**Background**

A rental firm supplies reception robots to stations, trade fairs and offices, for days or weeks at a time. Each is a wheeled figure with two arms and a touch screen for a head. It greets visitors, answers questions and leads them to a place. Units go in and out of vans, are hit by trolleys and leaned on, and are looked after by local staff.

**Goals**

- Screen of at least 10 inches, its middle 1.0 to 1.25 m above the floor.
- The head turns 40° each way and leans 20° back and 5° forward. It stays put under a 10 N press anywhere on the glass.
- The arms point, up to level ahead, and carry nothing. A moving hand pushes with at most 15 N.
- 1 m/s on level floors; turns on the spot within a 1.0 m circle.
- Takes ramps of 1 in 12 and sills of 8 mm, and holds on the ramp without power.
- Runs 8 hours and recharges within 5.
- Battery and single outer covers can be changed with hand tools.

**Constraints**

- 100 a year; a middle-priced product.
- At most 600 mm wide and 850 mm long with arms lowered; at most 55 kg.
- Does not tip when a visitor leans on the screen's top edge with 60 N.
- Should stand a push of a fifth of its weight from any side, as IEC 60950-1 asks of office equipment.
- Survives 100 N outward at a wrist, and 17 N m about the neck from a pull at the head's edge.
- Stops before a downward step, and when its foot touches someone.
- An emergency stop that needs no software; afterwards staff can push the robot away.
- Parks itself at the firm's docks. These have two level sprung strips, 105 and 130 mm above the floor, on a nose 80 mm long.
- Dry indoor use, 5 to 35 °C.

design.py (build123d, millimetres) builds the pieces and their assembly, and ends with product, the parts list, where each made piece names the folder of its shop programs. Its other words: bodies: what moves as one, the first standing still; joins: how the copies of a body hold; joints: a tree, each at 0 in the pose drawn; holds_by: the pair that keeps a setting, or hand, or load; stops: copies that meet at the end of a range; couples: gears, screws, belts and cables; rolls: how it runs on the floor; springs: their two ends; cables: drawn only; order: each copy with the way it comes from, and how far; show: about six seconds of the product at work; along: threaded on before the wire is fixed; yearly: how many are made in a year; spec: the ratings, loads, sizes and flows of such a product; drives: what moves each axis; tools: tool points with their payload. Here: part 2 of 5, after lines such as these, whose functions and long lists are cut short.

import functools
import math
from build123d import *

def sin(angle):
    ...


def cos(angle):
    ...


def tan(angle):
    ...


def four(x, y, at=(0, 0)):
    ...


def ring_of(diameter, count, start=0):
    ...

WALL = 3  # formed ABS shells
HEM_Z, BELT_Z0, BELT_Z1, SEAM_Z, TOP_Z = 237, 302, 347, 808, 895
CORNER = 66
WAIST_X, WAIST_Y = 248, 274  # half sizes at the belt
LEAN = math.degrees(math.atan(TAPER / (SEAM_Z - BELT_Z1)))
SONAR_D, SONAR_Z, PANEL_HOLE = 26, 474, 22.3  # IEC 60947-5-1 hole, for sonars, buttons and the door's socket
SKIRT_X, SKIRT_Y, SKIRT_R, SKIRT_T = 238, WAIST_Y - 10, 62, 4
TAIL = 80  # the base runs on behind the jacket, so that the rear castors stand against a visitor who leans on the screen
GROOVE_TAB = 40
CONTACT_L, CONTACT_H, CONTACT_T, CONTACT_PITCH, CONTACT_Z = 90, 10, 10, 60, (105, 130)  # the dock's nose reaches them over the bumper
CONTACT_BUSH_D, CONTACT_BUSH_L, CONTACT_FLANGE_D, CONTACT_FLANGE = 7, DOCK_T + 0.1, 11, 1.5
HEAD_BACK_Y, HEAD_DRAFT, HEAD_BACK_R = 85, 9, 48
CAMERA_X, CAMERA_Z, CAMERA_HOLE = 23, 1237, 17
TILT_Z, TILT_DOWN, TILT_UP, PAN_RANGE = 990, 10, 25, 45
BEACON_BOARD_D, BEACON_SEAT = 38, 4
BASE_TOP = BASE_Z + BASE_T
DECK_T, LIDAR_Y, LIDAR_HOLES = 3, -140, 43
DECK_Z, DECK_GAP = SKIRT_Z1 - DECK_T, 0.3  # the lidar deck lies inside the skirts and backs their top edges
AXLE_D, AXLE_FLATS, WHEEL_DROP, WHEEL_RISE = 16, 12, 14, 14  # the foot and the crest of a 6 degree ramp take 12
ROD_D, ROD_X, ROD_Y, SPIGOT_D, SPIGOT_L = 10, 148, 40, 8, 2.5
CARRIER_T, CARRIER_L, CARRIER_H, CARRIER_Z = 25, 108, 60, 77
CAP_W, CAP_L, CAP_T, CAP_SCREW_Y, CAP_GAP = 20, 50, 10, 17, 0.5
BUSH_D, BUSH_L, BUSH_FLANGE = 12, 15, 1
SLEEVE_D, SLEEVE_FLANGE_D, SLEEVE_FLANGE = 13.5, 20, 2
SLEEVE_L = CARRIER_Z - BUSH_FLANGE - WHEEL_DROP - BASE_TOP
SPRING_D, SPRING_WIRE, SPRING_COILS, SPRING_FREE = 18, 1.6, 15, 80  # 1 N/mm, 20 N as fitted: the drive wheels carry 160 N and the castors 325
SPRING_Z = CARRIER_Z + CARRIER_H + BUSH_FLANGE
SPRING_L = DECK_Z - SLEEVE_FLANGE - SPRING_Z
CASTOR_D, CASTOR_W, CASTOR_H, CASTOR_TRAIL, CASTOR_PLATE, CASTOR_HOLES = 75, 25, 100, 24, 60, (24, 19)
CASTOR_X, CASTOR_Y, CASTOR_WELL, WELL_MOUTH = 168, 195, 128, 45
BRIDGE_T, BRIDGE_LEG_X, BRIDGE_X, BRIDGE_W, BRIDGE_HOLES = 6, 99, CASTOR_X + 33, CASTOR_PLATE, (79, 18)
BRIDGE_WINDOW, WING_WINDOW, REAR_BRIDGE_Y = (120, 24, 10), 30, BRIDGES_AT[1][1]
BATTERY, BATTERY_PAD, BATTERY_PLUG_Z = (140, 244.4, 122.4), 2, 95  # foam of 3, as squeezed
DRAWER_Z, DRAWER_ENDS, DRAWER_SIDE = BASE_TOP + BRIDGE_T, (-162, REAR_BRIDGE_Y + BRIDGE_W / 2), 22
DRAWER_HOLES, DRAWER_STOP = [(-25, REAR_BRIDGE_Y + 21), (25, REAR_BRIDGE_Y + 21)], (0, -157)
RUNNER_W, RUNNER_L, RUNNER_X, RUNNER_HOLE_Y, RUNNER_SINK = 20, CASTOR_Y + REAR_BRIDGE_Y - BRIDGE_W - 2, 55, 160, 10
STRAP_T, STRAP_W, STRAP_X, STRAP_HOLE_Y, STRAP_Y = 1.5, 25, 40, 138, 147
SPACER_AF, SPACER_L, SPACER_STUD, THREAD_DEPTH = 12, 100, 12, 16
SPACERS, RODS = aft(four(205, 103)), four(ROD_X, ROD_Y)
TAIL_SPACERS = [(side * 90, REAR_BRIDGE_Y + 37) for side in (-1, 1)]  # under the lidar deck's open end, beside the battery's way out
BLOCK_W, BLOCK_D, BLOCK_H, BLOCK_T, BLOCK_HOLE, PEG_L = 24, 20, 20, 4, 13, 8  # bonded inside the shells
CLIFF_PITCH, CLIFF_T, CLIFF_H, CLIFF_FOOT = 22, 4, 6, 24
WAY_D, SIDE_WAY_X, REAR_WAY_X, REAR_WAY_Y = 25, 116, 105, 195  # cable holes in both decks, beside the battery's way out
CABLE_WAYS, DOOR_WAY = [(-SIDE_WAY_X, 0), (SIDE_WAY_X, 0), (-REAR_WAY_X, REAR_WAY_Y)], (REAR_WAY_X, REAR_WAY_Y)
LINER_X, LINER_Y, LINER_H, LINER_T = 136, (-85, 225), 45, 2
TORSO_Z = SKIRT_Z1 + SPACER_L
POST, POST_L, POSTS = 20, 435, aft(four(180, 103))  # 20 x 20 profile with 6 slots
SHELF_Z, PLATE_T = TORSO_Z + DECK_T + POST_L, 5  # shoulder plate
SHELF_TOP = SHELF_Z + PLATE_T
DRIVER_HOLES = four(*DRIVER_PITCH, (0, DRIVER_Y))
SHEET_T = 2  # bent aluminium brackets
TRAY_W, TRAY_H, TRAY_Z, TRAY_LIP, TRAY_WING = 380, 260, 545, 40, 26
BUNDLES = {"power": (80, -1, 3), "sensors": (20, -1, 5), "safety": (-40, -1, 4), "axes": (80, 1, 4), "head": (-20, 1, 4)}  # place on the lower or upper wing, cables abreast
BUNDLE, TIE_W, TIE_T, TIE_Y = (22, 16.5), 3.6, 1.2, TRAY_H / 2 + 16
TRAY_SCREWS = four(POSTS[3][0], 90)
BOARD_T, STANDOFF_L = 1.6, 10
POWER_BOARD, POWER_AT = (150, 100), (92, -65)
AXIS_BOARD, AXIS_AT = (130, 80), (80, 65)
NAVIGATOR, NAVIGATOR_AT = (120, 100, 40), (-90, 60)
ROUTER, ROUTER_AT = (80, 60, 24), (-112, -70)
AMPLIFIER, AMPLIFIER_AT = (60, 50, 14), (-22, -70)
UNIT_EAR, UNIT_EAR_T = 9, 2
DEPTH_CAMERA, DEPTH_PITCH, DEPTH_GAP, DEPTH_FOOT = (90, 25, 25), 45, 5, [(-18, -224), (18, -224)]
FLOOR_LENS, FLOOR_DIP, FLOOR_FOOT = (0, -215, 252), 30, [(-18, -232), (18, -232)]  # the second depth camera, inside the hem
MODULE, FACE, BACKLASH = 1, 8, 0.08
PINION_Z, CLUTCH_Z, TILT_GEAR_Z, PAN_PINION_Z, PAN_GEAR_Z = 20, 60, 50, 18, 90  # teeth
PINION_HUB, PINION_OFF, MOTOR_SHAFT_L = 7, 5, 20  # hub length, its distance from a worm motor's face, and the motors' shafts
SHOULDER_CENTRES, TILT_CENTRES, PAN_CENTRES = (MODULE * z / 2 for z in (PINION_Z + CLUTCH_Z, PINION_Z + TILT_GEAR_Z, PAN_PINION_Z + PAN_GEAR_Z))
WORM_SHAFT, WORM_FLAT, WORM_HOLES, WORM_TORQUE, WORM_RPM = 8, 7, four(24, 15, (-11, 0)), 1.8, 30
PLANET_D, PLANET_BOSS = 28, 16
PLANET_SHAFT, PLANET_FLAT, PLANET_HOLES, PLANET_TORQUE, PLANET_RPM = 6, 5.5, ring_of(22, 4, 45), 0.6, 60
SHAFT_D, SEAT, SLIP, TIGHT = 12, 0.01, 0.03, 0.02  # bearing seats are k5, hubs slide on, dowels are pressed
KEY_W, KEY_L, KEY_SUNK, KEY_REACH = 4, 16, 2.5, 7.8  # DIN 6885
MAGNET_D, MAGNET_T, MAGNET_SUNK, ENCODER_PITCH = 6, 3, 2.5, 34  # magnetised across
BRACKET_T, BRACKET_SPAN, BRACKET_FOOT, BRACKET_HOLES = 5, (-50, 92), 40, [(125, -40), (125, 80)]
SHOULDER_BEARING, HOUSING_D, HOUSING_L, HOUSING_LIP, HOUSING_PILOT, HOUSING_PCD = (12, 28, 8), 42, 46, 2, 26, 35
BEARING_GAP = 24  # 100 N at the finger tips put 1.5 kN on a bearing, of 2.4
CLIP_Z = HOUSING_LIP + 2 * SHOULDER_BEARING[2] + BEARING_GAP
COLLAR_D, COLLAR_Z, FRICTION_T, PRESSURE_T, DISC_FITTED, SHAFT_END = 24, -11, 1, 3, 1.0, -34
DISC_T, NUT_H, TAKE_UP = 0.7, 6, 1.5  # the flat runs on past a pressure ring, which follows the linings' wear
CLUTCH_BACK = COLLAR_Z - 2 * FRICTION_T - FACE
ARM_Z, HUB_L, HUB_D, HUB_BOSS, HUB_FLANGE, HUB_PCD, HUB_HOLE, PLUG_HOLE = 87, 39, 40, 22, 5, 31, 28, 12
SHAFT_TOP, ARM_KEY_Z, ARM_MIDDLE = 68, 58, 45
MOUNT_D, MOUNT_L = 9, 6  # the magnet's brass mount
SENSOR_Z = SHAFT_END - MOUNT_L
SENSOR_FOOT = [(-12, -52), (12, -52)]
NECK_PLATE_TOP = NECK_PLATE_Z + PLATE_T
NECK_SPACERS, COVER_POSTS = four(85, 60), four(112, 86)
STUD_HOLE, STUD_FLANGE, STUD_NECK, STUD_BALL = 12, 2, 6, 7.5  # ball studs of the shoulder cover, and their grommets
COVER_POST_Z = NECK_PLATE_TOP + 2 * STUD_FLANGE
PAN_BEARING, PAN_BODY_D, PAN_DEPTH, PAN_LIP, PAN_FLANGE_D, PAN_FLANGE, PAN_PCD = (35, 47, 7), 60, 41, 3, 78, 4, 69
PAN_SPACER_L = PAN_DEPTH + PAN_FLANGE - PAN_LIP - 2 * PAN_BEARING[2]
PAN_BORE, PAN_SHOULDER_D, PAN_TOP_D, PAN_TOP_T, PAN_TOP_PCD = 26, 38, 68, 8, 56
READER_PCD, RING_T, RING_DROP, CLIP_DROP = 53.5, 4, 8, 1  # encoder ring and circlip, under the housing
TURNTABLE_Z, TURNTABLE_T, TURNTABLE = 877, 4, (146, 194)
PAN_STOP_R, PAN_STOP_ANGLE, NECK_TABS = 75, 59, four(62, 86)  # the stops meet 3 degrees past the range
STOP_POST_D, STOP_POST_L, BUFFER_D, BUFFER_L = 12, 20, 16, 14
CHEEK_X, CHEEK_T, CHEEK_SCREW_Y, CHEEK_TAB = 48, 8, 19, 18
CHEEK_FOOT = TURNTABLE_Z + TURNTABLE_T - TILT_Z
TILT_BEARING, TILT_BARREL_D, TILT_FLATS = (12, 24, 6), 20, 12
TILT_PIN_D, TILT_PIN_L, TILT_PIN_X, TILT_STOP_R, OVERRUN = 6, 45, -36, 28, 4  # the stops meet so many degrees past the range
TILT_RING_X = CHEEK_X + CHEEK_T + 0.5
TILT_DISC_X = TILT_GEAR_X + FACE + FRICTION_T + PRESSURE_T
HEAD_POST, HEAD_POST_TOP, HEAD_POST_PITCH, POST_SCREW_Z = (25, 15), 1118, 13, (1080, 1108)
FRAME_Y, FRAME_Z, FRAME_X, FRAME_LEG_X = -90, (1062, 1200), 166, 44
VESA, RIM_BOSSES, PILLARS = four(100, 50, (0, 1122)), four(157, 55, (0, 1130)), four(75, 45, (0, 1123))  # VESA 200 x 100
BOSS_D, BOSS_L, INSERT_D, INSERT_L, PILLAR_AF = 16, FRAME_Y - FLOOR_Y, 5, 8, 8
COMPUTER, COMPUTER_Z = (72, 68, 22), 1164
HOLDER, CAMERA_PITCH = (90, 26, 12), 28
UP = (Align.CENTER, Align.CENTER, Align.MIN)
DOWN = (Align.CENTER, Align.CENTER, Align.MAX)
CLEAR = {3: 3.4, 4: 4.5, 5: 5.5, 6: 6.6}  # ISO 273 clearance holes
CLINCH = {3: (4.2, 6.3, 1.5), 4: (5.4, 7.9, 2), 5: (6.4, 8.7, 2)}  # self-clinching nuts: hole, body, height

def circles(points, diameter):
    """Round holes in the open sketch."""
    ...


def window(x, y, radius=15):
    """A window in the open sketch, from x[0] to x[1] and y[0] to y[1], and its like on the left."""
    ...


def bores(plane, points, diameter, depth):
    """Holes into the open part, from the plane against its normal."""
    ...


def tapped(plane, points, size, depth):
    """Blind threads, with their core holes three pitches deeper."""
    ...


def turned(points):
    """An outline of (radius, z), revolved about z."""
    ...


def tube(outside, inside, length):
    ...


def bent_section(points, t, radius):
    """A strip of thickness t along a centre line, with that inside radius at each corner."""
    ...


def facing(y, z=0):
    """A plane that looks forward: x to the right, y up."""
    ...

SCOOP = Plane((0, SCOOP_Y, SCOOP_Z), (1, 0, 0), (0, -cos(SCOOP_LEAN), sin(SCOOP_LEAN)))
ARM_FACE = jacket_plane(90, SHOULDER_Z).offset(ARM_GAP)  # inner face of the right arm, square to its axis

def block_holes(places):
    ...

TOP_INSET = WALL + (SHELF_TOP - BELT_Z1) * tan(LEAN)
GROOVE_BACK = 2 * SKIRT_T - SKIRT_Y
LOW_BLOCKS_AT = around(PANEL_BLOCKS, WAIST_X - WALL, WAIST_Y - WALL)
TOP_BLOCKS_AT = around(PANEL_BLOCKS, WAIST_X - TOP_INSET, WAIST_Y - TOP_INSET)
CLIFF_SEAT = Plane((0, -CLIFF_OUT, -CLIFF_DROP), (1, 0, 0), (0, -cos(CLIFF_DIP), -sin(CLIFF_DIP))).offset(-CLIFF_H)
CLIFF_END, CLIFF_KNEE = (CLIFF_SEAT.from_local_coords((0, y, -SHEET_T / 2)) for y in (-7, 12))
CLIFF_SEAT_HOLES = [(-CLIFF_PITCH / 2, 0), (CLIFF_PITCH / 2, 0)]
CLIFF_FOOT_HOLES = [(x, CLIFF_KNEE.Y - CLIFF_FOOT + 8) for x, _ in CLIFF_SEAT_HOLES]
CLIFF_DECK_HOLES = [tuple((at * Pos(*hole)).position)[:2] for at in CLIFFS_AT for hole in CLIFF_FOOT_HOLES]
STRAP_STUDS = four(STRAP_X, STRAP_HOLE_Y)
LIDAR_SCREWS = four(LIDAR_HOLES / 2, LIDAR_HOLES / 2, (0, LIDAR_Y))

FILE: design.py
def make_castor_bridge():
    """Its foot stands on the base plate and carries the battery drawer; a castor hangs under each wing."""
    low, high = BRIDGE_T / 2, CASTOR_H - BASE_TOP + BRIDGE_T / 2
    with BuildPart() as bridge:
        with BuildSketch(Plane.XZ):
            add(bent_section([(-BRIDGE_X, high), (-BRIDGE_LEG_X, high), (-BRIDGE_LEG_X, low), (BRIDGE_LEG_X, low), (BRIDGE_LEG_X, high), (BRIDGE_X, high)], BRIDGE_T, BRIDGE_T))
        extrude(amount=BRIDGE_W / 2, both=True)
        with BuildSketch():
            RectangleRounded(*BRIDGE_WINDOW)
        extrude(amount=BRIDGE_T, mode=Mode.SUBTRACT)
        bores(Plane.XY.offset(BRIDGE_T), four(*BRIDGE_HOLES), 6, BRIDGE_T)
        bores(Plane.XY.offset(BRIDGE_T), [(x, y - REAR_BRIDGE_Y) for x, y in DRAWER_HOLES], 5, BRIDGE_T)
        bores(Plane.XY.offset(high + low), [p for side in (-1, 1) for p in four(*CASTOR_HOLES, (side * CASTOR_X, 0))], 6, BRIDGE_T)
        bores(Plane.XY.offset(high + low), [(-CASTOR_X, 0), (CASTOR_X, 0)], WING_WINDOW, BRIDGE_T)
    return bridge.part


def make_cliff_bracket():
    """Its foot lies under a deck, at z = 0, and points out to the corner."""
    level = -SHEET_T / 2
    with BuildPart() as bracket:
        with BuildSketch(Plane.YZ):
            add(bent_section([(CLIFF_END.Y, CLIFF_END.Z), (CLIFF_KNEE.Y, CLIFF_KNEE.Z), (CLIFF_KNEE.Y, level), (CLIFF_KNEE.Y - CLIFF_FOOT, level)], SHEET_T, SHEET_T))
        extrude(amount=CLIFF_PITCH / 2 + 6, both=True)
        bores(CLIFF_SEAT, CLIFF_SEAT_HOLES, CLINCH[3][0], SHEET_T + 1)
        bores(Plane.XY, CLIFF_FOOT_HOLES, CLINCH[3][0], SHEET_T + 1)
    return bracket.part


ROD_L = DECK_Z - BASE_TOP


def make_guide_rod():
    """Its spigots stand in reamed holes of the base plate and the lidar deck."""
    r, spigot, top = ROD_D / 2, (SPIGOT_D - TIGHT) / 2, ROD_L + SPIGOT_L
    with BuildPart() as rod:
        add(turned([(0, -SPIGOT_L), (spigot - 0.4, -SPIGOT_L), (spigot, 0.4 - SPIGOT_L), (spigot, 0), (r - 0.3, 0), (r, 0.3),
                    (r, ROD_L - 0.3), (r - 0.3, ROD_L), (spigot, ROD_L), (spigot, top - 0.4), (spigot - 0.4, top), (0, top)]))
        for end in (Plane.XY.offset(top), Plane.XY.offset(-SPIGOT_L).reverse()):
            tapped(end, [(0, 0)], 5, THREAD_DEPTH)
    return rod.part


def hexagon_bar(across, length):
    with BuildSketch() as section:
        RegularPolygon(across / 2, 6, major_radius=False)
    return Solid.extrude(section.face(), (0, 0, length))


def make_base_spacer():
    with BuildPart() as spacer:
        add(hexagon_bar(SPACER_AF, ROD_L))
        for end in (Plane.XY.offset(ROD_L), Plane.XY.reverse()):
            tapped(end, [(0, 0)], 6, THREAD_DEPTH)
    return spacer.part


STUD_RELIEF = (4.6, 2)  # diameter and width


def make_deck_spacer():
    with BuildPart() as spacer:
        add(hexagon_bar(SPACER_AF, SPACER_L))
        tapped(Plane.XY.offset(SPACER_L), [(0, 0)], 6, THREAD_DEPTH)
        add(turned([(0, 0), (0, -SPACER_STUD), (2.3, -SPACER_STUD), (3, 0.7 - SPACER_STUD), (3, -STUD_RELIEF[1]), (STUD_RELIEF[0] / 2, -STUD_RELIEF[1]), (STUD_RELIEF[0] / 2, 0)]))
    return spacer.part


def make_wheel_carrier():
    with BuildPart() as carrier:
        Box(CARRIER_T, CARRIER_L, CARRIER_H, align=UP)
        Box(CARRIER_T, AXLE_D + 0.1, AXLE_FLATS - CAP_GAP, align=UP, mode=Mode.SUBTRACT)
        bores(Plane.XY.offset(CARRIER_H), [(0, -ROD_Y), (0, ROD_Y)], BUSH_D, CARRIER_H)
        chamfer(carrier.edges().filter_by(GeomType.CIRCLE), 0.4)
        tapped(Plane.XY.reverse(), [(0, -CAP_SCREW_Y), (0, CAP_SCREW_Y)], 6, THREAD_DEPTH)
    return carrier.part


def make_axle_cap():
    with BuildPart() as cap:
        with BuildSketch():
            Rectangle(CAP_W, CAP_L)
            circles([(0, -CAP_SCREW_Y), (0, CAP_SCREW_Y)], CLEAR[6])
        extrude(amount=CAP_T)
    return cap.part


def rod_sleeve(length):
    bore, r, flange = ROD_D / 2 + 0.1, SLEEVE_D / 2, SLEEVE_FLANGE_D / 2
    return turned([(bore, 0), (flange, 0), (flange, SLEEVE_FLANGE), (r, SLEEVE_FLANGE), (r, length - 0.5), (r - 0.5, length), (bore, length)])


def make_stop_sleeve():
    """Ends the wheel's drop."""
    return rod_sleeve(SLEEVE_L)


def make_spring_sleeve():
    """Guides the spring and ends the wheel's rise."""
    return rod_sleeve(DECK_Z - SPRING_Z - WHEEL_RISE)


def make_wheel_spring():
    return tube(SPRING_D, SPRING_D - 2 * SPRING_WIRE, SPRING_L)


def make_battery_drawer():
    """Slides on the runners and out rearward between the legs of the castor bridge; the vee in its nose seats on a post."""
    x, t = BATTERY[0] / 2 + 0.5 + STRAP_T / 2, STRAP_T
    with BuildPart() as drawer:
        with BuildSketch(facing(DRAWER_ENDS[1])):
            add(bent_section([(-x, DRAWER_SIDE), (-x, t / 2), (x, t / 2), (x, DRAWER_SIDE)], t, t))
        extrude(amount=DRAWER_ENDS[1] - DRAWER_ENDS[0])
        bores(Plane.XY.offset(t), STRAP_STUDS, 4, t)
        bores(Plane.XY.offset(t), DRAWER_HOLES, CLEAR[5], t)
        with BuildSketch():
            with Locations((0, DRAWER_STOP[1] + (STOP_POST_D / 2 + 0.1) / sin(45))):
                Rectangle(30, 30, rotation=45, align=Align.MAX)
            for y, length in ((0, 240), (215, 130)):  # windows between the runners
                with Locations((0, y)):
                    RectangleRounded(2 * RUNNER_X - RUNNER_W - 4, length, 15)
        extrude(amount=t, mode=Mode.SUBTRACT)
    return drawer.part


def make_drawer_runner():
    """Level with the bridges' feet; both ends are ramps."""
    with BuildPart() as runner:
        with BuildSketch(Plane.YZ):
            Trapezoid(RUNNER_L, BRIDGE_T, 45, align=(Align.CENTER, Align.MIN))
        extrude(amount=RUNNER_W / 2, both=True)
        with Locations((0, -RUNNER_HOLE_Y, BRIDGE_T), (0, RUNNER_HOLE_Y, BRIDGE_T)):
            CounterSinkHole(CLEAR[4] / 2, RUNNER_SINK / 2, BRIDGE_T, 90)
    return runner.part


def make_battery_strap():
    y, top, t = BATTERY[1] / 2 + 0.6 + STRAP_T / 2, BATTERY[2] + BATTERY_PAD + STRAP_T / 2, STRAP_T
    with BuildPart() as strap:
        with BuildSketch(Plane.YZ):
            add(bent_section([(-STRAP_Y, t / 2), (-y, t / 2), (-y, top), (y, top), (y, t / 2), (STRAP_Y, t / 2)], t, t))
        extrude(amount=STRAP_W / 2, both=True)
        bores(Plane.XY.offset(t), [(0, -STRAP_HOLE_Y), (0, STRAP_HOLE_Y)], CLEAR[5], t)
    return strap.part


def make_lidar_deck():
    """Floor of the laser gap, and lid of the tail."""
    inset = SKIRT_T + DECK_GAP
    with BuildPart() as deck:
        with BuildSketch():
            with Locations((0, TAIL / 2)):
                RectangleRounded(2 * (SKIRT_X - inset), 2 * (SKIRT_Y - inset) + TAIL, SKIRT_R - inset)
            with Locations((0, GROOVE_BACK - SKIRT_T)):
                Rectangle(GROOVE_TAB + 0.8, 2 * (SKIRT_T + DECK_GAP), mode=Mode.SUBTRACT)
            for x, y in (((-85, 85), (-72, 210)), ((-125, 125), (-72, -24)), ((-125, 125), (24, 160))):  # inside the liner
                window(x, y, 20)
            circles(CABLE_WAYS, WAY_D)
            circles([DOOR_WAY], PANEL_HOLE)
            circles(RODS, SPIGOT_D)
            circles(SPACERS + TAIL_SPACERS, CLEAR[6])
            circles(LIDAR_SCREWS + CLIFF_DECK_HOLES[4:], CLEAR[3])
        extrude(amount=DECK_T)
    return deck.part


def make_gap_liner():
    """Hides the harness behind the lidar."""
    x, (front, rear) = LINER_X, LINER_Y
    with BuildPart() as liner:
        with BuildSketch():
            add(bent_section([(1, rear), (x, rear), (x, front), (-x, front), (-x, rear), (-1, rear)], LINER_T, 30))
        extrude(amount=LINER_H)
    return liner.part


CONTACT_BEVEL = 25


def make_charging_contact():
    with BuildPart() as contact:
        with BuildSketch(Plane.XZ):
            Trapezoid(CONTACT_L, CONTACT_T, 90 - CONTACT_BEVEL, align=(Align.CENTER, Align.MIN))
        extrude(amount=CONTACT_H / 2, both=True)
        tapped(Plane.XY.reverse(), [(-CONTACT_PITCH / 2, 0), (CONTACT_PITCH / 2, 0)], 4, 6)
    return contact.part


def make_contact_bush():
    """Stands through the door on a contact: screw, terminal, bush and contact are clamped metal to metal, and the plastic is not."""
    bore, r, flange = CLEAR[4] / 2, CONTACT_BUSH_D / 2, CONTACT_FLANGE_D / 2
    return turned([(bore, 0), (r, 0), (r, CONTACT_BUSH_L), (flange, CONTACT_BUSH_L), (flange, CONTACT_BUSH_L + CONTACT_FLANGE), (bore, CONTACT_BUSH_L + CONTACT_FLANGE)])


def wall_block(lean):
    """Bonded to a shell with its back (y = 0), in a jig that sets the seams; its foot lies on a deck."""
    back = BLOCK_H * tan(lean)
    with BuildPart() as block:
        with BuildSketch(Plane.YZ):
            Polygon((0, 0), (BLOCK_D, 0), (BLOCK_D, BLOCK_T), (back + 3, BLOCK_H), (back, BLOCK_H), align=None)
        extrude(amount=BLOCK_W / 2, both=True)
        with Locations((0, back + 3, BLOCK_T)):
            Box(BLOCK_W - 5, BLOCK_D, BLOCK_H, align=(Align.CENTER, Align.MIN, Align.MIN), mode=Mode.SUBTRACT)
    return block.part


def make_skirt_block():
    """Screwed from under the base plate, into a heat-set insert."""
    with BuildPart() as block:
        add(wall_block(0))
        with Locations((0, BLOCK_HOLE)):
            Cylinder(6, INSERT_L + 3, align=UP)
        bores(Plane.XY.reverse(), [(0, -BLOCK_HOLE)], CLEAR[4], INSERT_L + 3)
        bores(Plane.XY.reverse(), [(0, -BLOCK_HOLE)], INSERT_D, INSERT_L + 1)
    return block.part


def make_peg_block():
    with BuildPart() as block:
        add(wall_block(0))
        with Locations((0, BLOCK_HOLE)):
            Cylinder(3, PEG_L, align=DOWN)
        chamfer(block.faces().sort_by(Axis.Z)[0].edges(), 1)
    return block.part


def make_top_block():
    with BuildPart() as block:
        add(wall_block(LEAN))
        bores(Plane.XY.offset(BLOCK_T), [(0, BLOCK_HOLE)], CLEAR[4], BLOCK_T)
    return block.part


def boss(length):
    """Bonded to a shell; a heat-set insert goes in at the top."""
    with BuildPart() as part:
        Cylinder(BOSS_D / 2, length, align=UP)
        bores(Plane.XY.offset(length), [(0, 0)], CLEAR[4], length)
        bores(Plane.XY.offset(length), [(0, 0)], INSERT_D, INSERT_L + 1)
    return part.part


def make_screw_boss():
    return boss(BOSS_L)


def make_cover_post():
    return boss(TOP_Z - WALL - COVER_POST_Z)


# ---------------------------------------------------------------- torso frame
def make_torso_deck():
    inset = WALL + 3
    with BuildPart() as deck:
        with BuildSketch():
            RectangleRounded(2 * (WAIST_X - inset), 2 * (WAIST_Y - inset), CORNER - inset)
            for x, y in (((-80, 80), (60, 240)), ((35, 205), (-215, -128)), ((-120, 120), (-112, -72)), ((142, 215), (-78, 158)), ((96, 215), (28, 158))):  # air for the fans
                window(x, y)
            circles([*CABLE_WAYS, DOOR_WAY], WAY_D)
            circles(SPACERS + block_holes(LOW_BLOCKS_AT), CLEAR[6])
            circles(POSTS, CLEAR[5])
            circles(CLIFF_DECK_HOLES[:4], CLEAR[3])
            circles(DRIVER_HOLES + FLOOR_FOOT, CLINCH[4][0])
        extrude(amount=DECK_T)
    return deck.part


POST_SIDE = [(10, 9), (9, 10), (3.1, 10), (3.1, 8.2), (5.5, 8.2), (5.5, 6.6), (2.8, 3.9), (-2.8, 3.9), (-5.5, 6.6), (-5.5, 8.2), (-3.1, 8.2), (-3.1, 10)]
POST_OUTLINE = [(x * c - y * s, x * s + y * c) for c, s in ((1, 0), (0, 1), (-1, 0), (0, -1)) for x, y in POST_SIDE]
POST_CORE, POST_LIP = 4.2, 1.8


def make_post():
    with BuildPart() as post:
        with BuildSketch():
            Polygon(*POST_OUTLINE, align=None)
            circles([(0, 0)], POST_CORE)
        extrude(amount=POST_L)
        for end in (Plane.XY.offset(POST_L), Plane.XY.reverse()):
            bores(end, [(0, 0)], 5, THREAD_DEPTH)
    return post.part


def corner_holes(size, at=(0, 0), edge=5):
    return four(size[0] / 2 - edge, size[1] / 2 - edge, at)


def ear_holes(size, at=(0, 0)):
    return four((size[0] + UNIT_EAR) / 2, size[1] / 2 - 8, at)


TIES = [(x, side * TIE_Y) for x, side, _ in BUNDLES.values()]
BOARD_HOLES = corner_holes(POWER_BOARD, POWER_AT) + corner_holes(AXIS_BOARD, AXIS_AT)
UNIT_HOLES = [p for size, at in ((NAVIGATOR, NAVIGATOR_AT), (ROUTER, ROUTER_AT), (AMPLIFIER, AMPLIFIER_AT)) for p in ear_holes(size, at)]


def make_electronics_tray():
    """A hat section: its front face (z = -t) lies on the front posts, the boards stand on z = 0, the cables are tied to its wings."""
    y, z, wing = TRAY_H / 2, -SHEET_T / 2, TRAY_LIP - SHEET_T / 2
    with BuildPart() as tray:
        with BuildSketch(Plane.YZ):
            add(bent_section([(-y - TRAY_WING, wing), (-y, wing), (-y, z), (y, z), (y, wing), (y + TRAY_WING, wing)], SHEET_T, SHEET_T))
        extrude(amount=TRAY_W / 2, both=True)
        with BuildSketch(Plane.XY.offset(TRAY_LIP)):
            with Locations(*TIES):
                with GridLocations(BUNDLE[0] + TIE_T, 1, 2, 1):
                    Rectangle(TIE_T + 1.3, TIE_W + 1.4)
        extrude(amount=-SHEET_T, mode=Mode.SUBTRACT)
        with BuildSketch():  # air behind the boards and the larger units
            for size, at in ((POWER_BOARD, POWER_AT), (AXIS_BOARD, AXIS_AT), (NAVIGATOR, NAVIGATOR_AT), (ROUTER, ROUTER_AT)):
                with Locations(at):
                    RectangleRounded(size[0] - 24, size[1] - 14, 10)
        extrude(amount=-SHEET_T, mode=Mode.SUBTRACT)
        bores(Plane.XY, TRAY_SCREWS, CLEAR[5], SHEET_T)
        bores(Plane.XY, BOARD_HOLES + UNIT_HOLES, CLINCH[3][0], SHEET_T)
    return tray.part


def bare_board(size):
    with BuildPart() as board:
        with BuildSketch():
            Rectangle(*size)
            circles(corner_holes(size), 3.2)
        extrude(amount=BOARD_T)
    return board.part


def make_power_board():
    return bare_board(POWER_BOARD)


def make_axis_board():
    return bare_board(AXIS_BOARD)


def make_beacon_board():
    with BuildPart() as board:
        Cylinder(BEACON_BOARD_D / 2, BOARD_T, align=UP)
    return board.part


BRACKET_SCREWS = [(side * x, side * y) for side in (1, -1) for x, y in BRACKET_HOLES]


def make_shoulder_plate():
    inset = TOP_INSET + 3
    with BuildPart() as plate:
        with BuildSketch():
            RectangleRounded(2 * (WAIST_X - inset), 2 * (WAIST_Y - inset), CORNER - WALL - 3)
            RectangleRounded(130, 190, 20, mode=Mode.SUBTRACT)
            window((-155, 155), (120, 225), 25)
            window((40, 190), (-225, -125), 25)
            window((75, 105), (-42, 42), 12)
            window((165, 203), (-75, 155))
            circles(POSTS, CLEAR[5])
            circles(NECK_SPACERS, CLEAR[6])
            circles(BRACKET_SCREWS, 5)
            circles(block_holes(TOP_BLOCKS_AT) + DEPTH_FOOT, 4)
        extrude(amount=PLATE_T)
    return plate.part


DEPTH_SEAT = SCOOP.offset(-DEPTH_GAP - DEPTH_CAMERA[2])
# The floor camera looks out under the hem and over the skirts, 17 to 45 degrees down: at the floor from 0.2 to 0.75 m ahead of them.
FLOOR_SEAT = Plane(FLOOR_LENS, (1, 0, 0), (0, -cos(FLOOR_DIP), -sin(FLOOR_DIP))).offset(-DEPTH_CAMERA[2])
DEPTH_HOLES = [(-DEPTH_PITCH / 2, 0), (DEPTH_PITCH / 2, 0)]


def camera_bracket(seat, foot_z, foot):
    """A leg behind the camera's seat, and a foot whose top lies at foot_z."""
    level = foot_z - SHEET_T / 2
    end = seat.from_local_coords((0, math.copysign(DEPTH_CAMERA[1] / 2, seat.origin.Z - level), -SHEET_T / 2))
    knee = end.Y + (level - end.Z) * seat.y_dir.Y / seat.y_dir.Z
    with BuildPart() as bracket:
        with BuildSketch(Plane.YZ):
            add(bent_section([(end.Y, end.Z), (knee, level), (foot[0][1] - 10, level)], SHEET_T, SHEET_T))
        extrude(amount=DEPTH_PITCH / 2 + 10, both=True)
        bores(seat, DEPTH_HOLES, CLEAR[3], SHEET_T + 1)
        bores(Plane.XY.offset(foot_z), foot, CLEAR[4], SHEET_T)
    return bracket.part


def make_camera_bracket():
    return camera_bracket(DEPTH_SEAT, SHELF_TOP + SHEET_T, DEPTH_FOOT)


def make_floor_camera_bracket():
    return camera_bracket(FLOOR_SEAT, TORSO_Z, FLOOR_FOOT)


# ---------------------------------------------------------------- gears
def gear_outline(teeth):
    """Involute teeth, 20 degrees, the first on +x."""
    pitch = MODULE * teeth / 2
    base, root, tip = pitch * cos(20), pitch - 1.25 * MODULE, pitch + MODULE

    def half_angle(r):
        roll = math.acos(min(base / r, 1))
        return math.degrees((math.pi * MODULE / 2 - BACKLASH) / (2 * pitch) + tan(20) - math.radians(20) - math.tan(roll) + roll)

    start, edges = max(base, root), []
    radii = [start, (start + tip) / 2, tip]
    for k in range(teeth):
        point = lambda r, side, k=k: Vector(r * cos(360 * k / teeth + side * half_angle(r)), r * sin(360 * k / teeth + side * half_angle(r)))
        for side in (-1, 1):
            edges.append(Edge.make_three_point_arc(*[point(r, side) for r in radii]))
            if root < base:
                edges.append(Edge.make_line(point(root, side), point(base, side)))
        edges += [Edge.make_line(point(tip, -1), point(tip, 1)), Edge.make_line(point(root, 1), point(root, -1, k + 1))]
    return Face(Wire(edges))


def radial(z, radius):
    """The plane that a set screw enters, on +x."""
    return Plane((radius, 0, z), (0, 1, 0), (1, 0, 0))


def pinion_hub(teeth):
    return MODULE * (teeth - 3)


def pinion(teeth, bore):
    with BuildPart() as gear:
        Cylinder(pinion_hub(teeth) / 2, PINION_HUB, align=UP)
        with BuildSketch(Plane.XY.offset(PINION_HUB)):
            add(gear_outline(teeth))
        extrude(amount=FACE)
        bores(Plane.XY.offset(PINION_HUB + FACE), [(0, 0)], bore, PINION_HUB + FACE)
        bores(radial(PINION_HUB / 2, pinion_hub(teeth) / 2), [(0, 0)], 4, pinion_hub(teeth) / 2)
    return gear.part


def make_pinion():
    return pinion(PINION_Z, WORM_SHAFT)


def make_pan_pinion():
    return pinion(PAN_PINION_Z, PLANET_SHAFT)


def slipping_gear(teeth):
    """Turns its shaft only by the friction on its two faces."""
    with BuildPart() as gear:
        with BuildSketch():
            add(gear_outline(teeth))
            circles([(0, 0)], SHAFT_D)
        extrude(amount=FACE)
    return gear.part


def make_clutch_gear():
    return slipping_gear(CLUTCH_Z)


def make_tilt_gear():
    return slipping_gear(TILT_GEAR_Z)


PAN_GEAR_HOLES, PAN_TOP_HOLES = ring_of(PAN_TOP_PCD, 3, 30), ring_of(PAN_TOP_PCD, 3, 90)
SINK_D = 9.2  # for ISO 10642 M4


def make_pan_gear():
    with BuildPart() as gear:
        with BuildSketch():
            add(gear_outline(PAN_GEAR_Z))
            circles([(0, 0)], PAN_SHOULDER_D + 0.1)
        extrude(amount=FACE)
        with Locations(*[Location((x, y, 0), (180, 0, 0)) for x, y in PAN_GEAR_HOLES]):
            CounterSinkHole(CLEAR[4] / 2, SINK_D / 2, FACE, 90)
    return gear.part


# ---------------------------------------------------------------- shoulder drive
# The clutch slips at 3.2 N m (570 N on two faces at r 9.4, friction 0.3); the arm's weight asks 0.9. There is no hard stop, on which
# a hand would have 47 N m: pushed past its range, the arm goes all round clear of the body, and its encoder keeps the angle.
SHOULDER = ARM_FACE.offset(-ARM_Z)
HOUSING_HOLES = ring_of(HOUSING_PCD, 4, 45)
SHOULDER_MOTOR_HOLES = [(SHOULDER_CENTRES - x, y) for x, y in WORM_HOLES]
ENCODER_HOLES = [(-ENCODER_PITCH / 2, 0), (ENCODER_PITCH / 2, 0)]


def make_shoulder_bracket():
    z = -BRACKET_T / 2
    knee = (SHELF_TOP + BRACKET_T / 2 - SHOULDER.origin.Z - z * sin(LEAN)) / cos(LEAN)
    with BuildPart() as bracket:
        with BuildSketch(Plane.YZ.offset(BRACKET_SPAN[0])):
            add(bent_section([(25, z), (knee, z), (knee + BRACKET_FOOT * sin(LEAN), z - BRACKET_FOOT * cos(LEAN))], BRACKET_T, 1.5 * BRACKET_T))
        extrude(amount=BRACKET_SPAN[1] - BRACKET_SPAN[0])
        for points, diameter in (([(0, 0)], HOUSING_PILOT + 0.2), ([(SHOULDER_CENTRES, 0)], pinion_hub(PINION_Z) + 2), (HOUSING_HOLES, CLEAR[3]), (SHOULDER_MOTOR_HOLES, CLEAR[4]), (SENSOR_FOOT, 3)):
            bores(Plane.XY, points, diameter, BRACKET_T + 1)
        bores(Plane(SHOULDER.location.inverse() * Pos(0, 0, SHELF_TOP + BRACKET_T)), BRACKET_HOLES, CLEAR[5], BRACKET_T + 1)
    return bracket.part


CLIP_28 = (29.4, 1.3)  # DIN 472 groove
CLIP_12, CLIP_35 = (11.5, 1.1), (33, 1.6)  # DIN 471 grooves


def make_shoulder_housing():
    seat, groove = SHOULDER_BEARING[1] / 2, CLIP_28[0] / 2
    with BuildPart() as housing:
        add(turned([(11, -3), (HOUSING_PILOT / 2 - 0.5, -3), (HOUSING_PILOT / 2, -2.5), (HOUSING_PILOT / 2, 0), (HOUSING_D / 2, 0), (HOUSING_D / 2, HOUSING_L - 0.5), (HOUSING_D / 2 - 0.5, HOUSING_L),
                    (seat + 0.5, HOUSING_L), (seat, HOUSING_L - 0.5), (seat, CLIP_Z + CLIP_28[1]), (groove, CLIP_Z + CLIP_28[1]), (groove, CLIP_Z), (seat, CLIP_Z), (seat, HOUSING_LIP), (11, HOUSING_LIP)]))
        tapped(Plane.XY.reverse(), HOUSING_HOLES, 3, 8)
    return housing.part


def make_shoulder_spacer():
    return tube(SHOULDER_BEARING[1] - 0.2, SHAFT_D + 6, BEARING_GAP)


def make_shoulder_inner_spacer():
    """Carries the press force from one inner ring to the other; the outer spacer keeps it in line."""
    return tube(SHAFT_D + 5, SHAFT_D + 0.5, BEARING_GAP)


def keyway(z):
    with BuildSketch(Plane((SHAFT_D / 2 - KEY_SUNK, 0, z), (0, 0, 1), (1, 0, 0))) as slot:
        SlotOverall(KEY_L, KEY_W)
    return Solid.extrude(slot.sketch.face(), (KEY_W, 0, 0))


NUT_THREAD_END, SHAFT_FLAT = CLUTCH_BACK - PRESSURE_T + 0.5, 5  # M12 x 1; the flat keys the pressure ring


def make_shoulder_shaft():
    r, seat, slip, groove = SHAFT_D / 2, (SHAFT_D + SEAT) / 2, (SHAFT_D - SLIP) / 2, CLIP_12[0] / 2
    collar = -BRACKET_T - 0.5
    with BuildPart() as shaft:
        add(turned([(0, SHAFT_END), (r - 0.7, SHAFT_END), (r, SHAFT_END + 0.7), (r, NUT_THREAD_END), (slip, NUT_THREAD_END), (slip, COLLAR_Z), (COLLAR_D / 2, COLLAR_Z), (COLLAR_D / 2, collar), (8, collar), (8, HOUSING_LIP),
                    (seat, HOUSING_LIP), (seat, CLIP_Z), (groove, CLIP_Z), (groove, CLIP_Z + CLIP_12[1]), (slip, CLIP_Z + CLIP_12[1]), (slip, SHAFT_TOP - 0.5), (slip - 0.5, SHAFT_TOP), (0, SHAFT_TOP)]))
        add(keyway(ARM_KEY_Z), mode=Mode.SUBTRACT)
        with Locations((SHAFT_FLAT, 0, CLUTCH_BACK + TAKE_UP)):
            Box(r, SHAFT_D, CLUTCH_BACK + TAKE_UP - SHAFT_END, align=(Align.MIN, Align.CENTER, Align.MAX), mode=Mode.SUBTRACT)
        tapped(Plane.XY.offset(SHAFT_TOP), [(0, 0)], 5, 13)
        bores(Plane.XY.offset(SHAFT_END).reverse(), [(0, 0)], MAGNET_D + 0.1, MAGNET_SUNK)
    return shaft.part

def make_magnet_mount():
    """Holds the encoder's magnet off the steel shaft, which would short its field."""
    pocket, r = MAGNET_D / 2 + 0.05, MOUNT_D / 2
    return turned([(0, -MAGNET_SUNK + 0.5), (MAGNET_D / 2, -MAGNET_SUNK + 0.5), (MAGNET_D / 2, 0), (r, 0), (r, MOUNT_L), (pocket, MOUNT_L), (pocket, MOUNT_L - MAGNET_SUNK), (0, MOUNT_L - MAGNET_SUNK)])


def make_pressure_ring():
    with BuildPart() as ring:
        with BuildSketch():
            Circle(SHAFT_D / 2 + 0.15)
            with Locations((SHAFT_FLAT + 0.15, 0)):
                Rectangle(SHAFT_D, SHAFT_D, align=(Align.MIN, Align.CENTER), mode=Mode.SUBTRACT)
        Cylinder(COLLAR_D / 2 + 1, PRESSURE_T, align=UP)
        extrude(amount=PRESSURE_T, mode=Mode.SUBTRACT)
    return ring.part


def make_sensor_bracket():
    foot, leg, web = -BRACKET_T - SHEET_T / 2, SENSOR_Z - SHEET_T / 2, -CLUTCH_Z * MODULE / 2 - 8
    with BuildPart() as bracket:
        with BuildSketch(Plane.YZ):
            add(bent_section([(SENSOR_FOOT[0][1] - 7, foot), (web, foot), (web, leg), (14, leg)], SHEET_T, SHEET_T))
        extrude(amount=ENCODER_PITCH / 2 + 6, both=True)
        bores(Plane.XY.offset(-BRACKET_T), SENSOR_FOOT, CLEAR[3], SHEET_T + 1)
        bores(Plane.XY.offset(SENSOR_Z), [(0, 0)], 16, SHEET_T + 1)
        bores(Plane.XY.offset(SENSOR_Z), ENCODER_HOLES, CLINCH[3][0], SHEET_T + 1)
    return bracket.part


def make_arm_hub():
    with BuildPart() as hub:
        add(turned([(0, 0), (HUB_BOSS / 2 - 1, 0), (HUB_BOSS / 2, 1), (HUB_BOSS / 2, HUB_L - HUB_FLANGE), (HUB_D / 2, HUB_L - HUB_FLANGE), (HUB_D / 2, HUB_L), (0, HUB_L)]))
        bores(Plane.XY.offset(HUB_L), [(0, 0)], SHAFT_D, HUB_L)
        Box(KEY_REACH, KEY_W, HUB_L, align=(Align.MIN, Align.CENTER, Align.MIN), mode=Mode.SUBTRACT)
        bores(Plane.XY.offset(HUB_L), ring_of(HUB_PCD, 4, ARM_MIDDLE), 4, HUB_FLANGE)
    return hub.part


def make_hub_core():
    """Pressed into the hub; the arm's screw draws it onto the shaft's end, which stays inside the shoulder cover."""
    r, length = SHAFT_D / 2 + 0.015, ARM_Z - SHAFT_TOP
    return turned([(CLEAR[5] / 2, 0), (r - 0.5, 0), (r, 0.5), (r, length), (CLEAR[5] / 2, length)])


# ---------------------------------------------------------------- neck drives
PAN_HOLES, READER_HOLES = ring_of(PAN_PCD, 4, 45), ring_of(READER_PCD, 2)
PAN_MOTOR_HOLES = [(x, y + PAN_CENTRES) for x, y in PLANET_HOLES]
PAN_STOPS = [(side * PAN_STOP_R * sin(PAN_STOP_ANGLE), -PAN_STOP_R * cos(PAN_STOP_ANGLE)) for side in (-1, 1)]
CHEEK_SCREWS = four(CHEEK_X + CHEEK_T / 2, CHEEK_SCREW_Y)


def make_neck_plate():
    with BuildPart() as plate:
        with BuildSketch():
            RectangleRounded(2 * COVER_POSTS[3][0] + 26, 2 * COVER_POSTS[3][1] + 26, 13)
            with Locations((-92, 0), (92, 0)):
                RectangleRounded(40, 70, 12, mode=Mode.SUBTRACT)
            with Locations((0, -68)):
                RectangleRounded(90, 30, 12, mode=Mode.SUBTRACT)
            circles([(0, 0)], PAN_BODY_D + 0.2)
            circles([(0, PAN_CENTRES)], PLANET_D + 0.2)
            circles(NECK_SPACERS, CLEAR[6])
            circles(COVER_POSTS, STUD_HOLE)
            circles(PAN_STOPS, CLEAR[5])
            circles(PAN_HOLES, 4)
        extrude(amount=PLATE_T)
    return plate.part


def make_stop_post():
    """Two on the neck plate meet a third under the turntable, in a rubber sleeve; two more stop the tilt, and one the battery drawer."""
    r = STOP_POST_D / 2
    with BuildPart() as post:
        add(turned([(0, 0), (r, 0), (r, STOP_POST_L - 1), (r - 1, STOP_POST_L), (0, STOP_POST_L)]))
        tapped(Plane.XY.reverse(), [(0, 0)], 5, 10)
    return post.part


PAN_LIP_D = 44.6


def make_pan_housing():
    seat, body = PAN_BEARING[1] / 2, PAN_BODY_D / 2
    with BuildPart() as housing:
        add(turned([(PAN_LIP_D / 2, -PAN_DEPTH), (body - 1, -PAN_DEPTH), (body, 1 - PAN_DEPTH), (body, 0), (PAN_FLANGE_D / 2, 0), (PAN_FLANGE_D / 2, PAN_FLANGE),
                    (seat + 0.5, PAN_FLANGE), (seat, PAN_FLANGE - 0.5), (seat, PAN_LIP - PAN_DEPTH), (PAN_LIP_D / 2, PAN_LIP - PAN_DEPTH)]))
        bores(Plane.XY.offset(PAN_FLANGE), PAN_HOLES, CLEAR[4], PAN_FLANGE)
        tapped(Plane.XY.offset(-PAN_DEPTH).reverse(), READER_HOLES, 3, 9)
    return housing.part


def make_pan_spacer():
    return tube(PAN_BEARING[1] - 0.2, PAN_BEARING[0] + 5, PAN_SPACER_L)


def sleeve_ring(length):
    return tube(PAN_BEARING[0] + 3.8, PAN_BEARING[0] + 0.4, length)


def make_pan_inner_spacer():
    """Carries the press force from one inner ring to the other."""
    return sleeve_ring(PAN_SPACER_L)


def make_circlip_ring():
    """Brings the circlip out under the housing, where it has room to spread."""
    return sleeve_ring(PAN_LIP + CLIP_DROP)


def make_bearing_keeper():
    """The pan motor hangs from its ear, close under the pinion's teeth."""
    with BuildPart() as keeper:
        with BuildSketch():
            Circle(PAN_FLANGE_D / 2 + 1)
            SlotCenterPoint((0, PAN_CENTRES / 2), (0, PAN_CENTRES), PLANET_D + 6)
            circles([(0, 0)], PAN_LIP_D)
            circles([(0, PAN_CENTRES)], PLANET_BOSS + 0.2)
            circles(PAN_MOTOR_HOLES, CLEAR[3])
            circles(PAN_HOLES, CLEAR[4])
        extrude(amount=SHEET_T)
    return keeper.part


# The sleeve's heights, down from its top face.
SLEEVE_SHOULDER = NECK_PLATE_TOP + PAN_FLANGE - TURNTABLE_Z
SLEEVE_SEAT = NECK_PLATE_TOP + PAN_LIP - PAN_DEPTH - TURNTABLE_Z
SLEEVE_GROOVE = SLEEVE_SEAT - PAN_LIP - CLIP_DROP
SLEEVE_END = SLEEVE_SEAT - PAN_LIP - RING_DROP


def make_neck_sleeve():
    bore, seat, slip, groove = PAN_BORE / 2, (PAN_BEARING[0] + SEAT) / 2, (PAN_BEARING[0] - 2 * SLIP) / 2, CLIP_35[0] / 2
    with BuildPart() as sleeve:
        add(turned([(bore + 1, 0), (bore, -1), (bore, SLEEVE_END + 1), (bore + 1, SLEEVE_END), (slip - 0.5, SLEEVE_END), (slip, SLEEVE_END + 0.5), (slip, SLEEVE_GROOVE - CLIP_35[1]), (groove, SLEEVE_GROOVE - CLIP_35[1]), (groove, SLEEVE_GROOVE),
                    (slip, SLEEVE_GROOVE), (slip, SLEEVE_SEAT), (seat, SLEEVE_SEAT), (seat, SLEEVE_SHOULDER), (PAN_SHOULDER_D / 2, SLEEVE_SHOULDER), (PAN_SHOULDER_D / 2, -PAN_TOP_T), (PAN_TOP_D / 2, -PAN_TOP_T), (PAN_TOP_D / 2, 0)]))
        bores(Plane.XY, PAN_TOP_HOLES, 5, PAN_TOP_T)
        bores(Plane.XY, PAN_GEAR_HOLES, 4, PAN_TOP_T)
    return sleeve.part


def make_turntable():
    with BuildPart() as table:
        with BuildSketch():
            RectangleRounded(*TURNTABLE, 20)
            circles([(0, 0)], PAN_BORE + 4)
            circles(four(30, 64), 36)
            circles([*PAN_TOP_HOLES, (0, -PAN_STOP_R)], CLEAR[5])
            circles(CHEEK_SCREWS, CLEAR[4])
            circles(NECK_TABS, 4)
            with Locations(*[(side * (CHEEK_X + CHEEK_T / 2), 0) for side in (-1, 1)]):
                Rectangle(CHEEK_T + 0.25, CHEEK_TAB + 0.25, mode=Mode.SUBTRACT)
        extrude(amount=TURNTABLE_T)
    return table.part


CHEEK_LIP_D = 20


def cheek(outline):
    """A side of the lower neck bracket: the tilt axis is z, its inner face z = 0."""
    with BuildPart() as part:
        with BuildSketch() as face:
            Polygon(*outline, align=None)
            fillet(face.vertices().group_by(Axis.Y)[-1], 6)
            with Locations((0, CHEEK_FOOT)):
                Rectangle(CHEEK_TAB, 2 * TURNTABLE_T - 1)
            with Locations((-4, -62)):
                SlotOverall(50, 22, rotation=90, mode=Mode.SUBTRACT)
            circles([(0, 0)], CHEEK_LIP_D)
        extrude(amount=CHEEK_T)
        Cylinder((TILT_BEARING[1] - SEAT) / 2, TILT_BEARING[2], align=UP, mode=Mode.SUBTRACT)
        Cone(TILT_BEARING[1] / 2 + 0.4, TILT_BEARING[1] / 2 - 0.1, 0.5, align=UP, mode=Mode.SUBTRACT)
        tapped(Plane((0, CHEEK_FOOT, CHEEK_T / 2), (1, 0, 0), (0, -1, 0)), [(-CHEEK_SCREW_Y, 0), (CHEEK_SCREW_Y, 0)], 4, 10)
    return part.part


TILT_MOTOR_HOLES = [(TILT_CENTRES - y, x) for x, y in WORM_HOLES]
TILT_STOP_ANGLE = math.degrees(math.asin((STOP_POST_D + TILT_PIN_D) / 2 / TILT_STOP_R)) + OVERRUN
TILT_STOPS = [(TILT_STOP_R * sin(angle), -TILT_STOP_R * cos(angle)) for angle in (-TILT_STOP_ANGLE - TILT_UP, TILT_STOP_ANGLE + TILT_DOWN)]


def make_motor_cheek():
    with BuildPart() as part:
        add(cheek([(-28, CHEEK_FOOT), (28, CHEEK_FOOT), (TILT_CENTRES + 21, -50), (TILT_CENTRES + 21, 19), (-28, 19)]))
        with BuildSketch():
            with Locations((TILT_CENTRES, 0)):
                Circle(MODULE * (PINION_Z + 3) / 2)
                Rectangle(6, 20, align=(Align.CENTER, Align.MIN))  # for the set screw's key
            with Locations(*TILT_MOTOR_HOLES):
                Circle(CLEAR[4] / 2)
        extrude(amount=CHEEK_T, mode=Mode.SUBTRACT)
    return part.part


def make_sensor_cheek():
    with BuildPart() as part:
        add(cheek([(-28, CHEEK_FOOT), (28, CHEEK_FOOT), (28, 19), (-28, 19)]))
        bores(Plane.XY.offset(CHEEK_T), ENCODER_HOLES, 3, CHEEK_T)
        bores(Plane.XY.offset(CHEEK_T), [(-x, y) for x, y in TILT_STOPS], CLEAR[5], CHEEK_T)
    return part.part


# The tilt clutch slips at about 7 N m (two nested springs, 1200 N), which the worm box bears; the head's weight asks 1.8.
# A harder push carries the head to a stop post, and its encoder keeps the angle.
TILT_SHAFT_ENDS = (-CHEEK_X - TILT_BEARING[2] - 0.5, TILT_DISC_X + NUT_H + 3.5)
TILT_THREAD_END = TILT_DISC_X - 0.5  # M12 x 1
HEAD_POST_HOLES = [(-HEAD_POST_PITCH / 2, 0), (HEAD_POST_PITCH / 2, 0)]


def make_tilt_shaft():
    r, seat, slip, barrel, (low, high) = SHAFT_D / 2, (SHAFT_D + SEAT) / 2, (SHAFT_D - SLIP) / 2, TILT_BARREL_D / 2, TILT_SHAFT_ENDS
    with BuildPart() as shaft:
        add(turned([(0, low), (seat - 0.5, low), (seat, low + 0.5), (seat, -CHEEK_X), (7.5, -CHEEK_X), (7.5, 4 - CHEEK_X), (barrel, 4 - CHEEK_X), (barrel, CHEEK_X - 4), (7.5, CHEEK_X - 4), (7.5, CHEEK_X),
                    (seat, CHEEK_X), (seat, -low), (slip, -low), (slip, TILT_THREAD_END), (r, TILT_THREAD_END), (r, high - 0.7), (r - 0.7, high), (0, high)]))
        with Locations(*[(0, side * (TILT_FLATS / 2 + barrel / 2), 0) for side in (-1, 1)]):  # seats of the head post and its screws
            Box(TILT_BARREL_D, barrel, HEAD_POST[0] + 0.2, mode=Mode.SUBTRACT)
        bores(Plane((0, TILT_FLATS / 2, 0), (0, 0, 1), (0, 1, 0)), HEAD_POST_HOLES, CLEAR[5], TILT_FLATS + 1)
        bores(Plane((0, barrel, TILT_PIN_X), (0, 0, 1), (0, 1, 0)), [(0, 0)], TILT_PIN_D - TIGHT, TILT_BARREL_D + 1)
        with Locations((SHAFT_FLAT, 0, high)):  # keys both pressure rings
            Box(r, SHAFT_D, high - TILT_RING_X + TAKE_UP, align=(Align.MIN, Align.CENTER, Align.MAX), mode=Mode.SUBTRACT)
        bores(Plane.XY.offset(low).reverse(), [(0, 0)], MAGNET_D + 0.1, MAGNET_SUNK)
    return shaft.part


def make_clutch_spacer():
    """Between the bearing's inner ring and the first pressure ring."""
    return tube(SHAFT_D + 3.5, SHAFT_D + 0.2, TILT_RING_X - CHEEK_X - TILT_BEARING[2])


HEAD_POST_Z = TILT_Z + TILT_FLATS / 2


def make_head_post():
    with BuildPart() as post:
        Box(*HEAD_POST, HEAD_POST_TOP - HEAD_POST_Z, align=UP)
        tapped(Plane.XY.reverse(), HEAD_POST_HOLES, 5, 15)
        bores(facing(-HEAD_POST[1] / 2), [(0, z - HEAD_POST_Z) for z in POST_SCREW_Z], CLEAR[5], HEAD_POST[1])
    return post.part


# ---------------------------------------------------------------- inside the head
WEB_Y = -HEAD_POST[1] / 2
COMPUTER_HOLES = corner_holes(COMPUTER, (0, COMPUTER_Z), 8)
CAMERA_SCREWS = [(x + side * CAMERA_PITCH / 2, 0) for x in (-CAMERA_X, CAMERA_X) for side in (-1, 1)]


def make_head_frame():
    """A hat section: its wings carry the display and the rim, its web is screwed to the head post."""
    wing, web = FRAME_Y + SHEET_T / 2, WEB_Y - SHEET_T / 2
    with BuildPart() as frame:
        with BuildSketch(Plane.XY.offset(FRAME_Z[0])):
            add(bent_section([(-FRAME_X, wing), (-FRAME_LEG_X, wing), (-FRAME_LEG_X, web), (FRAME_LEG_X, web), (FRAME_LEG_X, wing), (FRAME_X, wing)], SHEET_T, SHEET_T))
        extrude(amount=FRAME_Z[1] - FRAME_Z[0])
        with BuildSketch(facing(FRAME_Y)):
            with Locations((-122, 1122), (122, 1122)):
                RectangleRounded(56, 70, 10)
        extrude(amount=-SHEET_T, mode=Mode.SUBTRACT)
        bores(facing(FRAME_Y), VESA + RIM_BOSSES + PILLARS, CLEAR[4], SHEET_T + 1)
        bores(facing(WEB_Y - SHEET_T), [(0, z) for z in POST_SCREW_Z], CLINCH[5][0], SHEET_T + 1)
        bores(facing(WEB_Y - SHEET_T), COMPUTER_HOLES, CLEAR[3], SHEET_T + 1)
    return frame.part


PILLAR_L = HEAD_BACK_Y - WALL - FRAME_Y - SHEET_T


def make_head_pillar():
    with BuildPart() as pillar:
        add(hexagon_bar(PILLAR_AF, PILLAR_L))
        for end in (Plane.XY.offset(PILLAR_L), Plane.XY.reverse()):
            tapped(end, [(0, 0)], 4, 10)
    return pillar.part


def make_camera_holder():
    with BuildPart() as holder:
        with BuildSketch():
            RectangleRounded(HOLDER[0], HOLDER[1], 5)
            circles([(-CAMERA_X, 0), (CAMERA_X, 0)], 14.6)
        extrude(amount=HOLDER[2])
        bores(Plane.XY.offset(HOLDER[2]), CAMERA_SCREWS, 1.8, 7)
    return holder.part


# ---------------------------------------------------------------- standard parts
BUTTON_HEAD = {3: (5.7, 1.65, 2), 4: (7.6, 2.2, 2.5), 5: (9.5, 2.75, 3), 6: (10.5, 3.3, 4)}  # ISO 7380: head, height, key
CAP_HEAD = {3: (5.5, 3, 2.5), 5: (8.5, 5, 4), 6: (10, 6, 5)}  # ISO 4762


def screw(outline, key, top, depth):
    with BuildPart() as part:
        add(turned(outline))
        with BuildSketch(Plane.XY.offset(top)):
            RegularPolygon(key / 2, 6, major_radius=False)
        extrude(amount=-depth, mode=Mode.SUBTRACT)
    return part.part


def shank(d, length):
    return [(0, -length), (0.4 * d, -length), (d / 2, 0.1 * d - length)]


@functools.cache
def make_button_screw(d, length):
    head, high, key = BUTTON_HEAD[d]
    return screw([*shank(d, length), (d / 2, 0), (head / 2, 0), (head / 2, 0.15 * high), (0.43 * head, 0.55 * high), (0.65 * key, high), (0, high)], key, high, 0.6 * high)


@functools.cache
def make_cap_screw(d, length):
    head, high, key = CAP_HEAD[d]
    return screw([*shank(d, length), (d / 2, 0), (head / 2, 0), (head / 2, 0.9 * high), (0.45 * head, high), (0, high)], key, high, 0.55 * high)


def make_countersunk_screw(length):
    return screw([*shank(4, length), (2, -2.48), (4.48, 0), (0, 0)], 2.5, 0, 1.8)


def make_set_screw():
    return screw([*shank(4, 5), (2, 0), (0, 0)], 2, 0, 2)


def make_tapping_screw(d, length):
    head, high = 0.95 * d, 0.82 * d
    return screw([(0, -length), (0.1 * d, -length), (d / 2, 0.8 * d - length), (d / 2, 0), (head, 0), (head, 0.55 * high), (0.65 * head, high), (0, high)], 0.7 * d, high, 0.55 * high)


def make_dowel(d, length):
    return turned([(0, 0), (0.4 * d, 0), (d / 2, 0.1 * d), (d / 2, length - 0.1 * d), (0.4 * d, length), (0, length)])


def make_insert():
    return turned([(2, 0), (2, -INSERT_L), (INSERT_D / 2, -INSERT_L), (INSERT_D / 2, 0)])


def make_clinch_nut(d):
    hole, body, high = CLINCH[d]
    return turned([(d / 2, -0.9), (hole / 2, -0.9), (hole / 2, 0), (body / 2, 0), (body / 2, high), (d / 2, high)])


def make_standoff():
    return tube(CLINCH[3][0], 3, STANDOFF_L)


def make_nut(thread, across, high):
    with BuildPart() as nut:
        add(hexagon_bar(across, high))
        bores(Plane.XY.offset(high), [(0, 0)], thread, high)
    return nut.part


LOCK_NUT = {4: (7, 3.2, 5), 6: (10, 5.2, 7)}  # ISO 10511: across flats, hexagon, overall
WASHER = {4: (9, 4.3, 0.8), 5: (10, 5.3, 1)}  # ISO 7089
HEAVY_WASHER = (15, 5.3, 2)  # DIN 7349 M5


def make_lock_nut(d):
    across, hexagon, high = LOCK_NUT[d]
    with BuildPart() as nut:
        add(hexagon_bar(across, hexagon))
        with Locations((0, 0, hexagon)):
            Cone(0.47 * across, 0.4 * across, high - hexagon, align=UP)
        bores(Plane.XY.offset(high), [(0, 0)], d, high)
    return nut.part


def make_stud():
    return turned([(0, 0), (2, 0), (2, 9.5), (1.5, 10), (0, 10)])


def make_slot_nut():
    """Its shoulders bear under the post's lips at z = 0; the slot runs along y."""
    with BuildPart() as nut:
        with BuildSketch(Plane.XZ):
            Polygon((-5, 0), (-5, -1.6), (-3, -3.6), (3, -3.6), (5, -1.6), (5, 0), (2.9, 0), (2.9, 1.2), (-2.9, 1.2), (-2.9, 0), align=None)
        extrude(amount=8, both=True)
        with Locations((0, 5.5, -2.8)):  # the sprung ball presses on the slot's floor
            Sphere(1.5)
        bores(Plane.XY.offset(1.2), [(0, 0)], 5, 6)
    return nut.part


def race(size):
    return size[0] + 0.32 * (size[1] - size[0])


def make_inner_ring(size):
    return tube(race(size), size[0], size[2])


def make_outer_ring(size):
    """With its balls and seals."""
    inside, outside, width, land = race(size) / 2 + 0.1, size[1] / 2, size[2], size[1] / 2 - 0.16 * (size[1] - size[0])
    return turned([(inside, 0.3), (land, 0.3), (land, 0), (outside, 0), (outside, width), (land, width), (land, width - 0.3), (inside, width - 0.3)])


def make_circlip(groove, t, band, lug):
    """DIN 471 on a shaft; with negative band and lug, DIN 472 in a bore."""
    with BuildPart() as clip:
        with BuildSketch():
            for width, keep in ((lug, 0.45 * groove), (band, 3 * groove)):
                with BuildSketch(mode=Mode.PRIVATE) as part:
                    Circle(max(groove / 2, groove / 2 + width))
                    Circle(min(groove / 2, groove / 2 + width), mode=Mode.SUBTRACT)
                    Rectangle(keep + abs(lug), 2 * groove, align=(Align.CENTER, Align.MAX if width == lug else Align.CENTER), mode=Mode.INTERSECT)
                add(part.sketch)
            Rectangle(abs(lug), groove, align=(Align.CENTER, Align.MAX), mode=Mode.SUBTRACT)
        extrude(amount=t)
    return clip.part


def make_key():
    with BuildPart() as key:
        with BuildSketch():
            SlotOverall(KEY_L, KEY_W)
        extrude(amount=KEY_W)
    return key.part


def make_bush():
    """As fitted; it is sold oversize for a reamed H7 hole."""
    return turned([(ROD_D / 2 + 0.03, BUSH_FLANGE), (ROD_D / 2 + 0.03, BUSH_FLANGE - BUSH_L), (BUSH_D / 2 - 0.4, BUSH_FLANGE - BUSH_L), (BUSH_D / 2, BUSH_FLANGE - BUSH_L + 0.8), (BUSH_D / 2, 0), (9, 0), (9, BUSH_FLANGE)])


def make_disc_spring():
    """As fitted, 0.6 flatter than free."""
    return turned([(12.5, 0), (12.5, DISC_T), (6.1, DISC_FITTED), (6.1, DISC_FITTED - DISC_T)])


def make_friction_washer():
    return tube(COLLAR_D, SHAFT_D + 0.2, FRICTION_T)


def make_magnet():
    return turned([(0, 0), (MAGNET_D / 2, 0), (MAGNET_D / 2, MAGNET_T), (0, MAGNET_T)])


def make_buffer():
    return tube(BUFFER_D, STOP_POST_D - 0.5, BUFFER_L)


def make_battery_pad():
    with BuildPart() as pad:
        Box(STRAP_W, BATTERY[1] - 24, BATTERY_PAD, align=UP)
    return pad.part
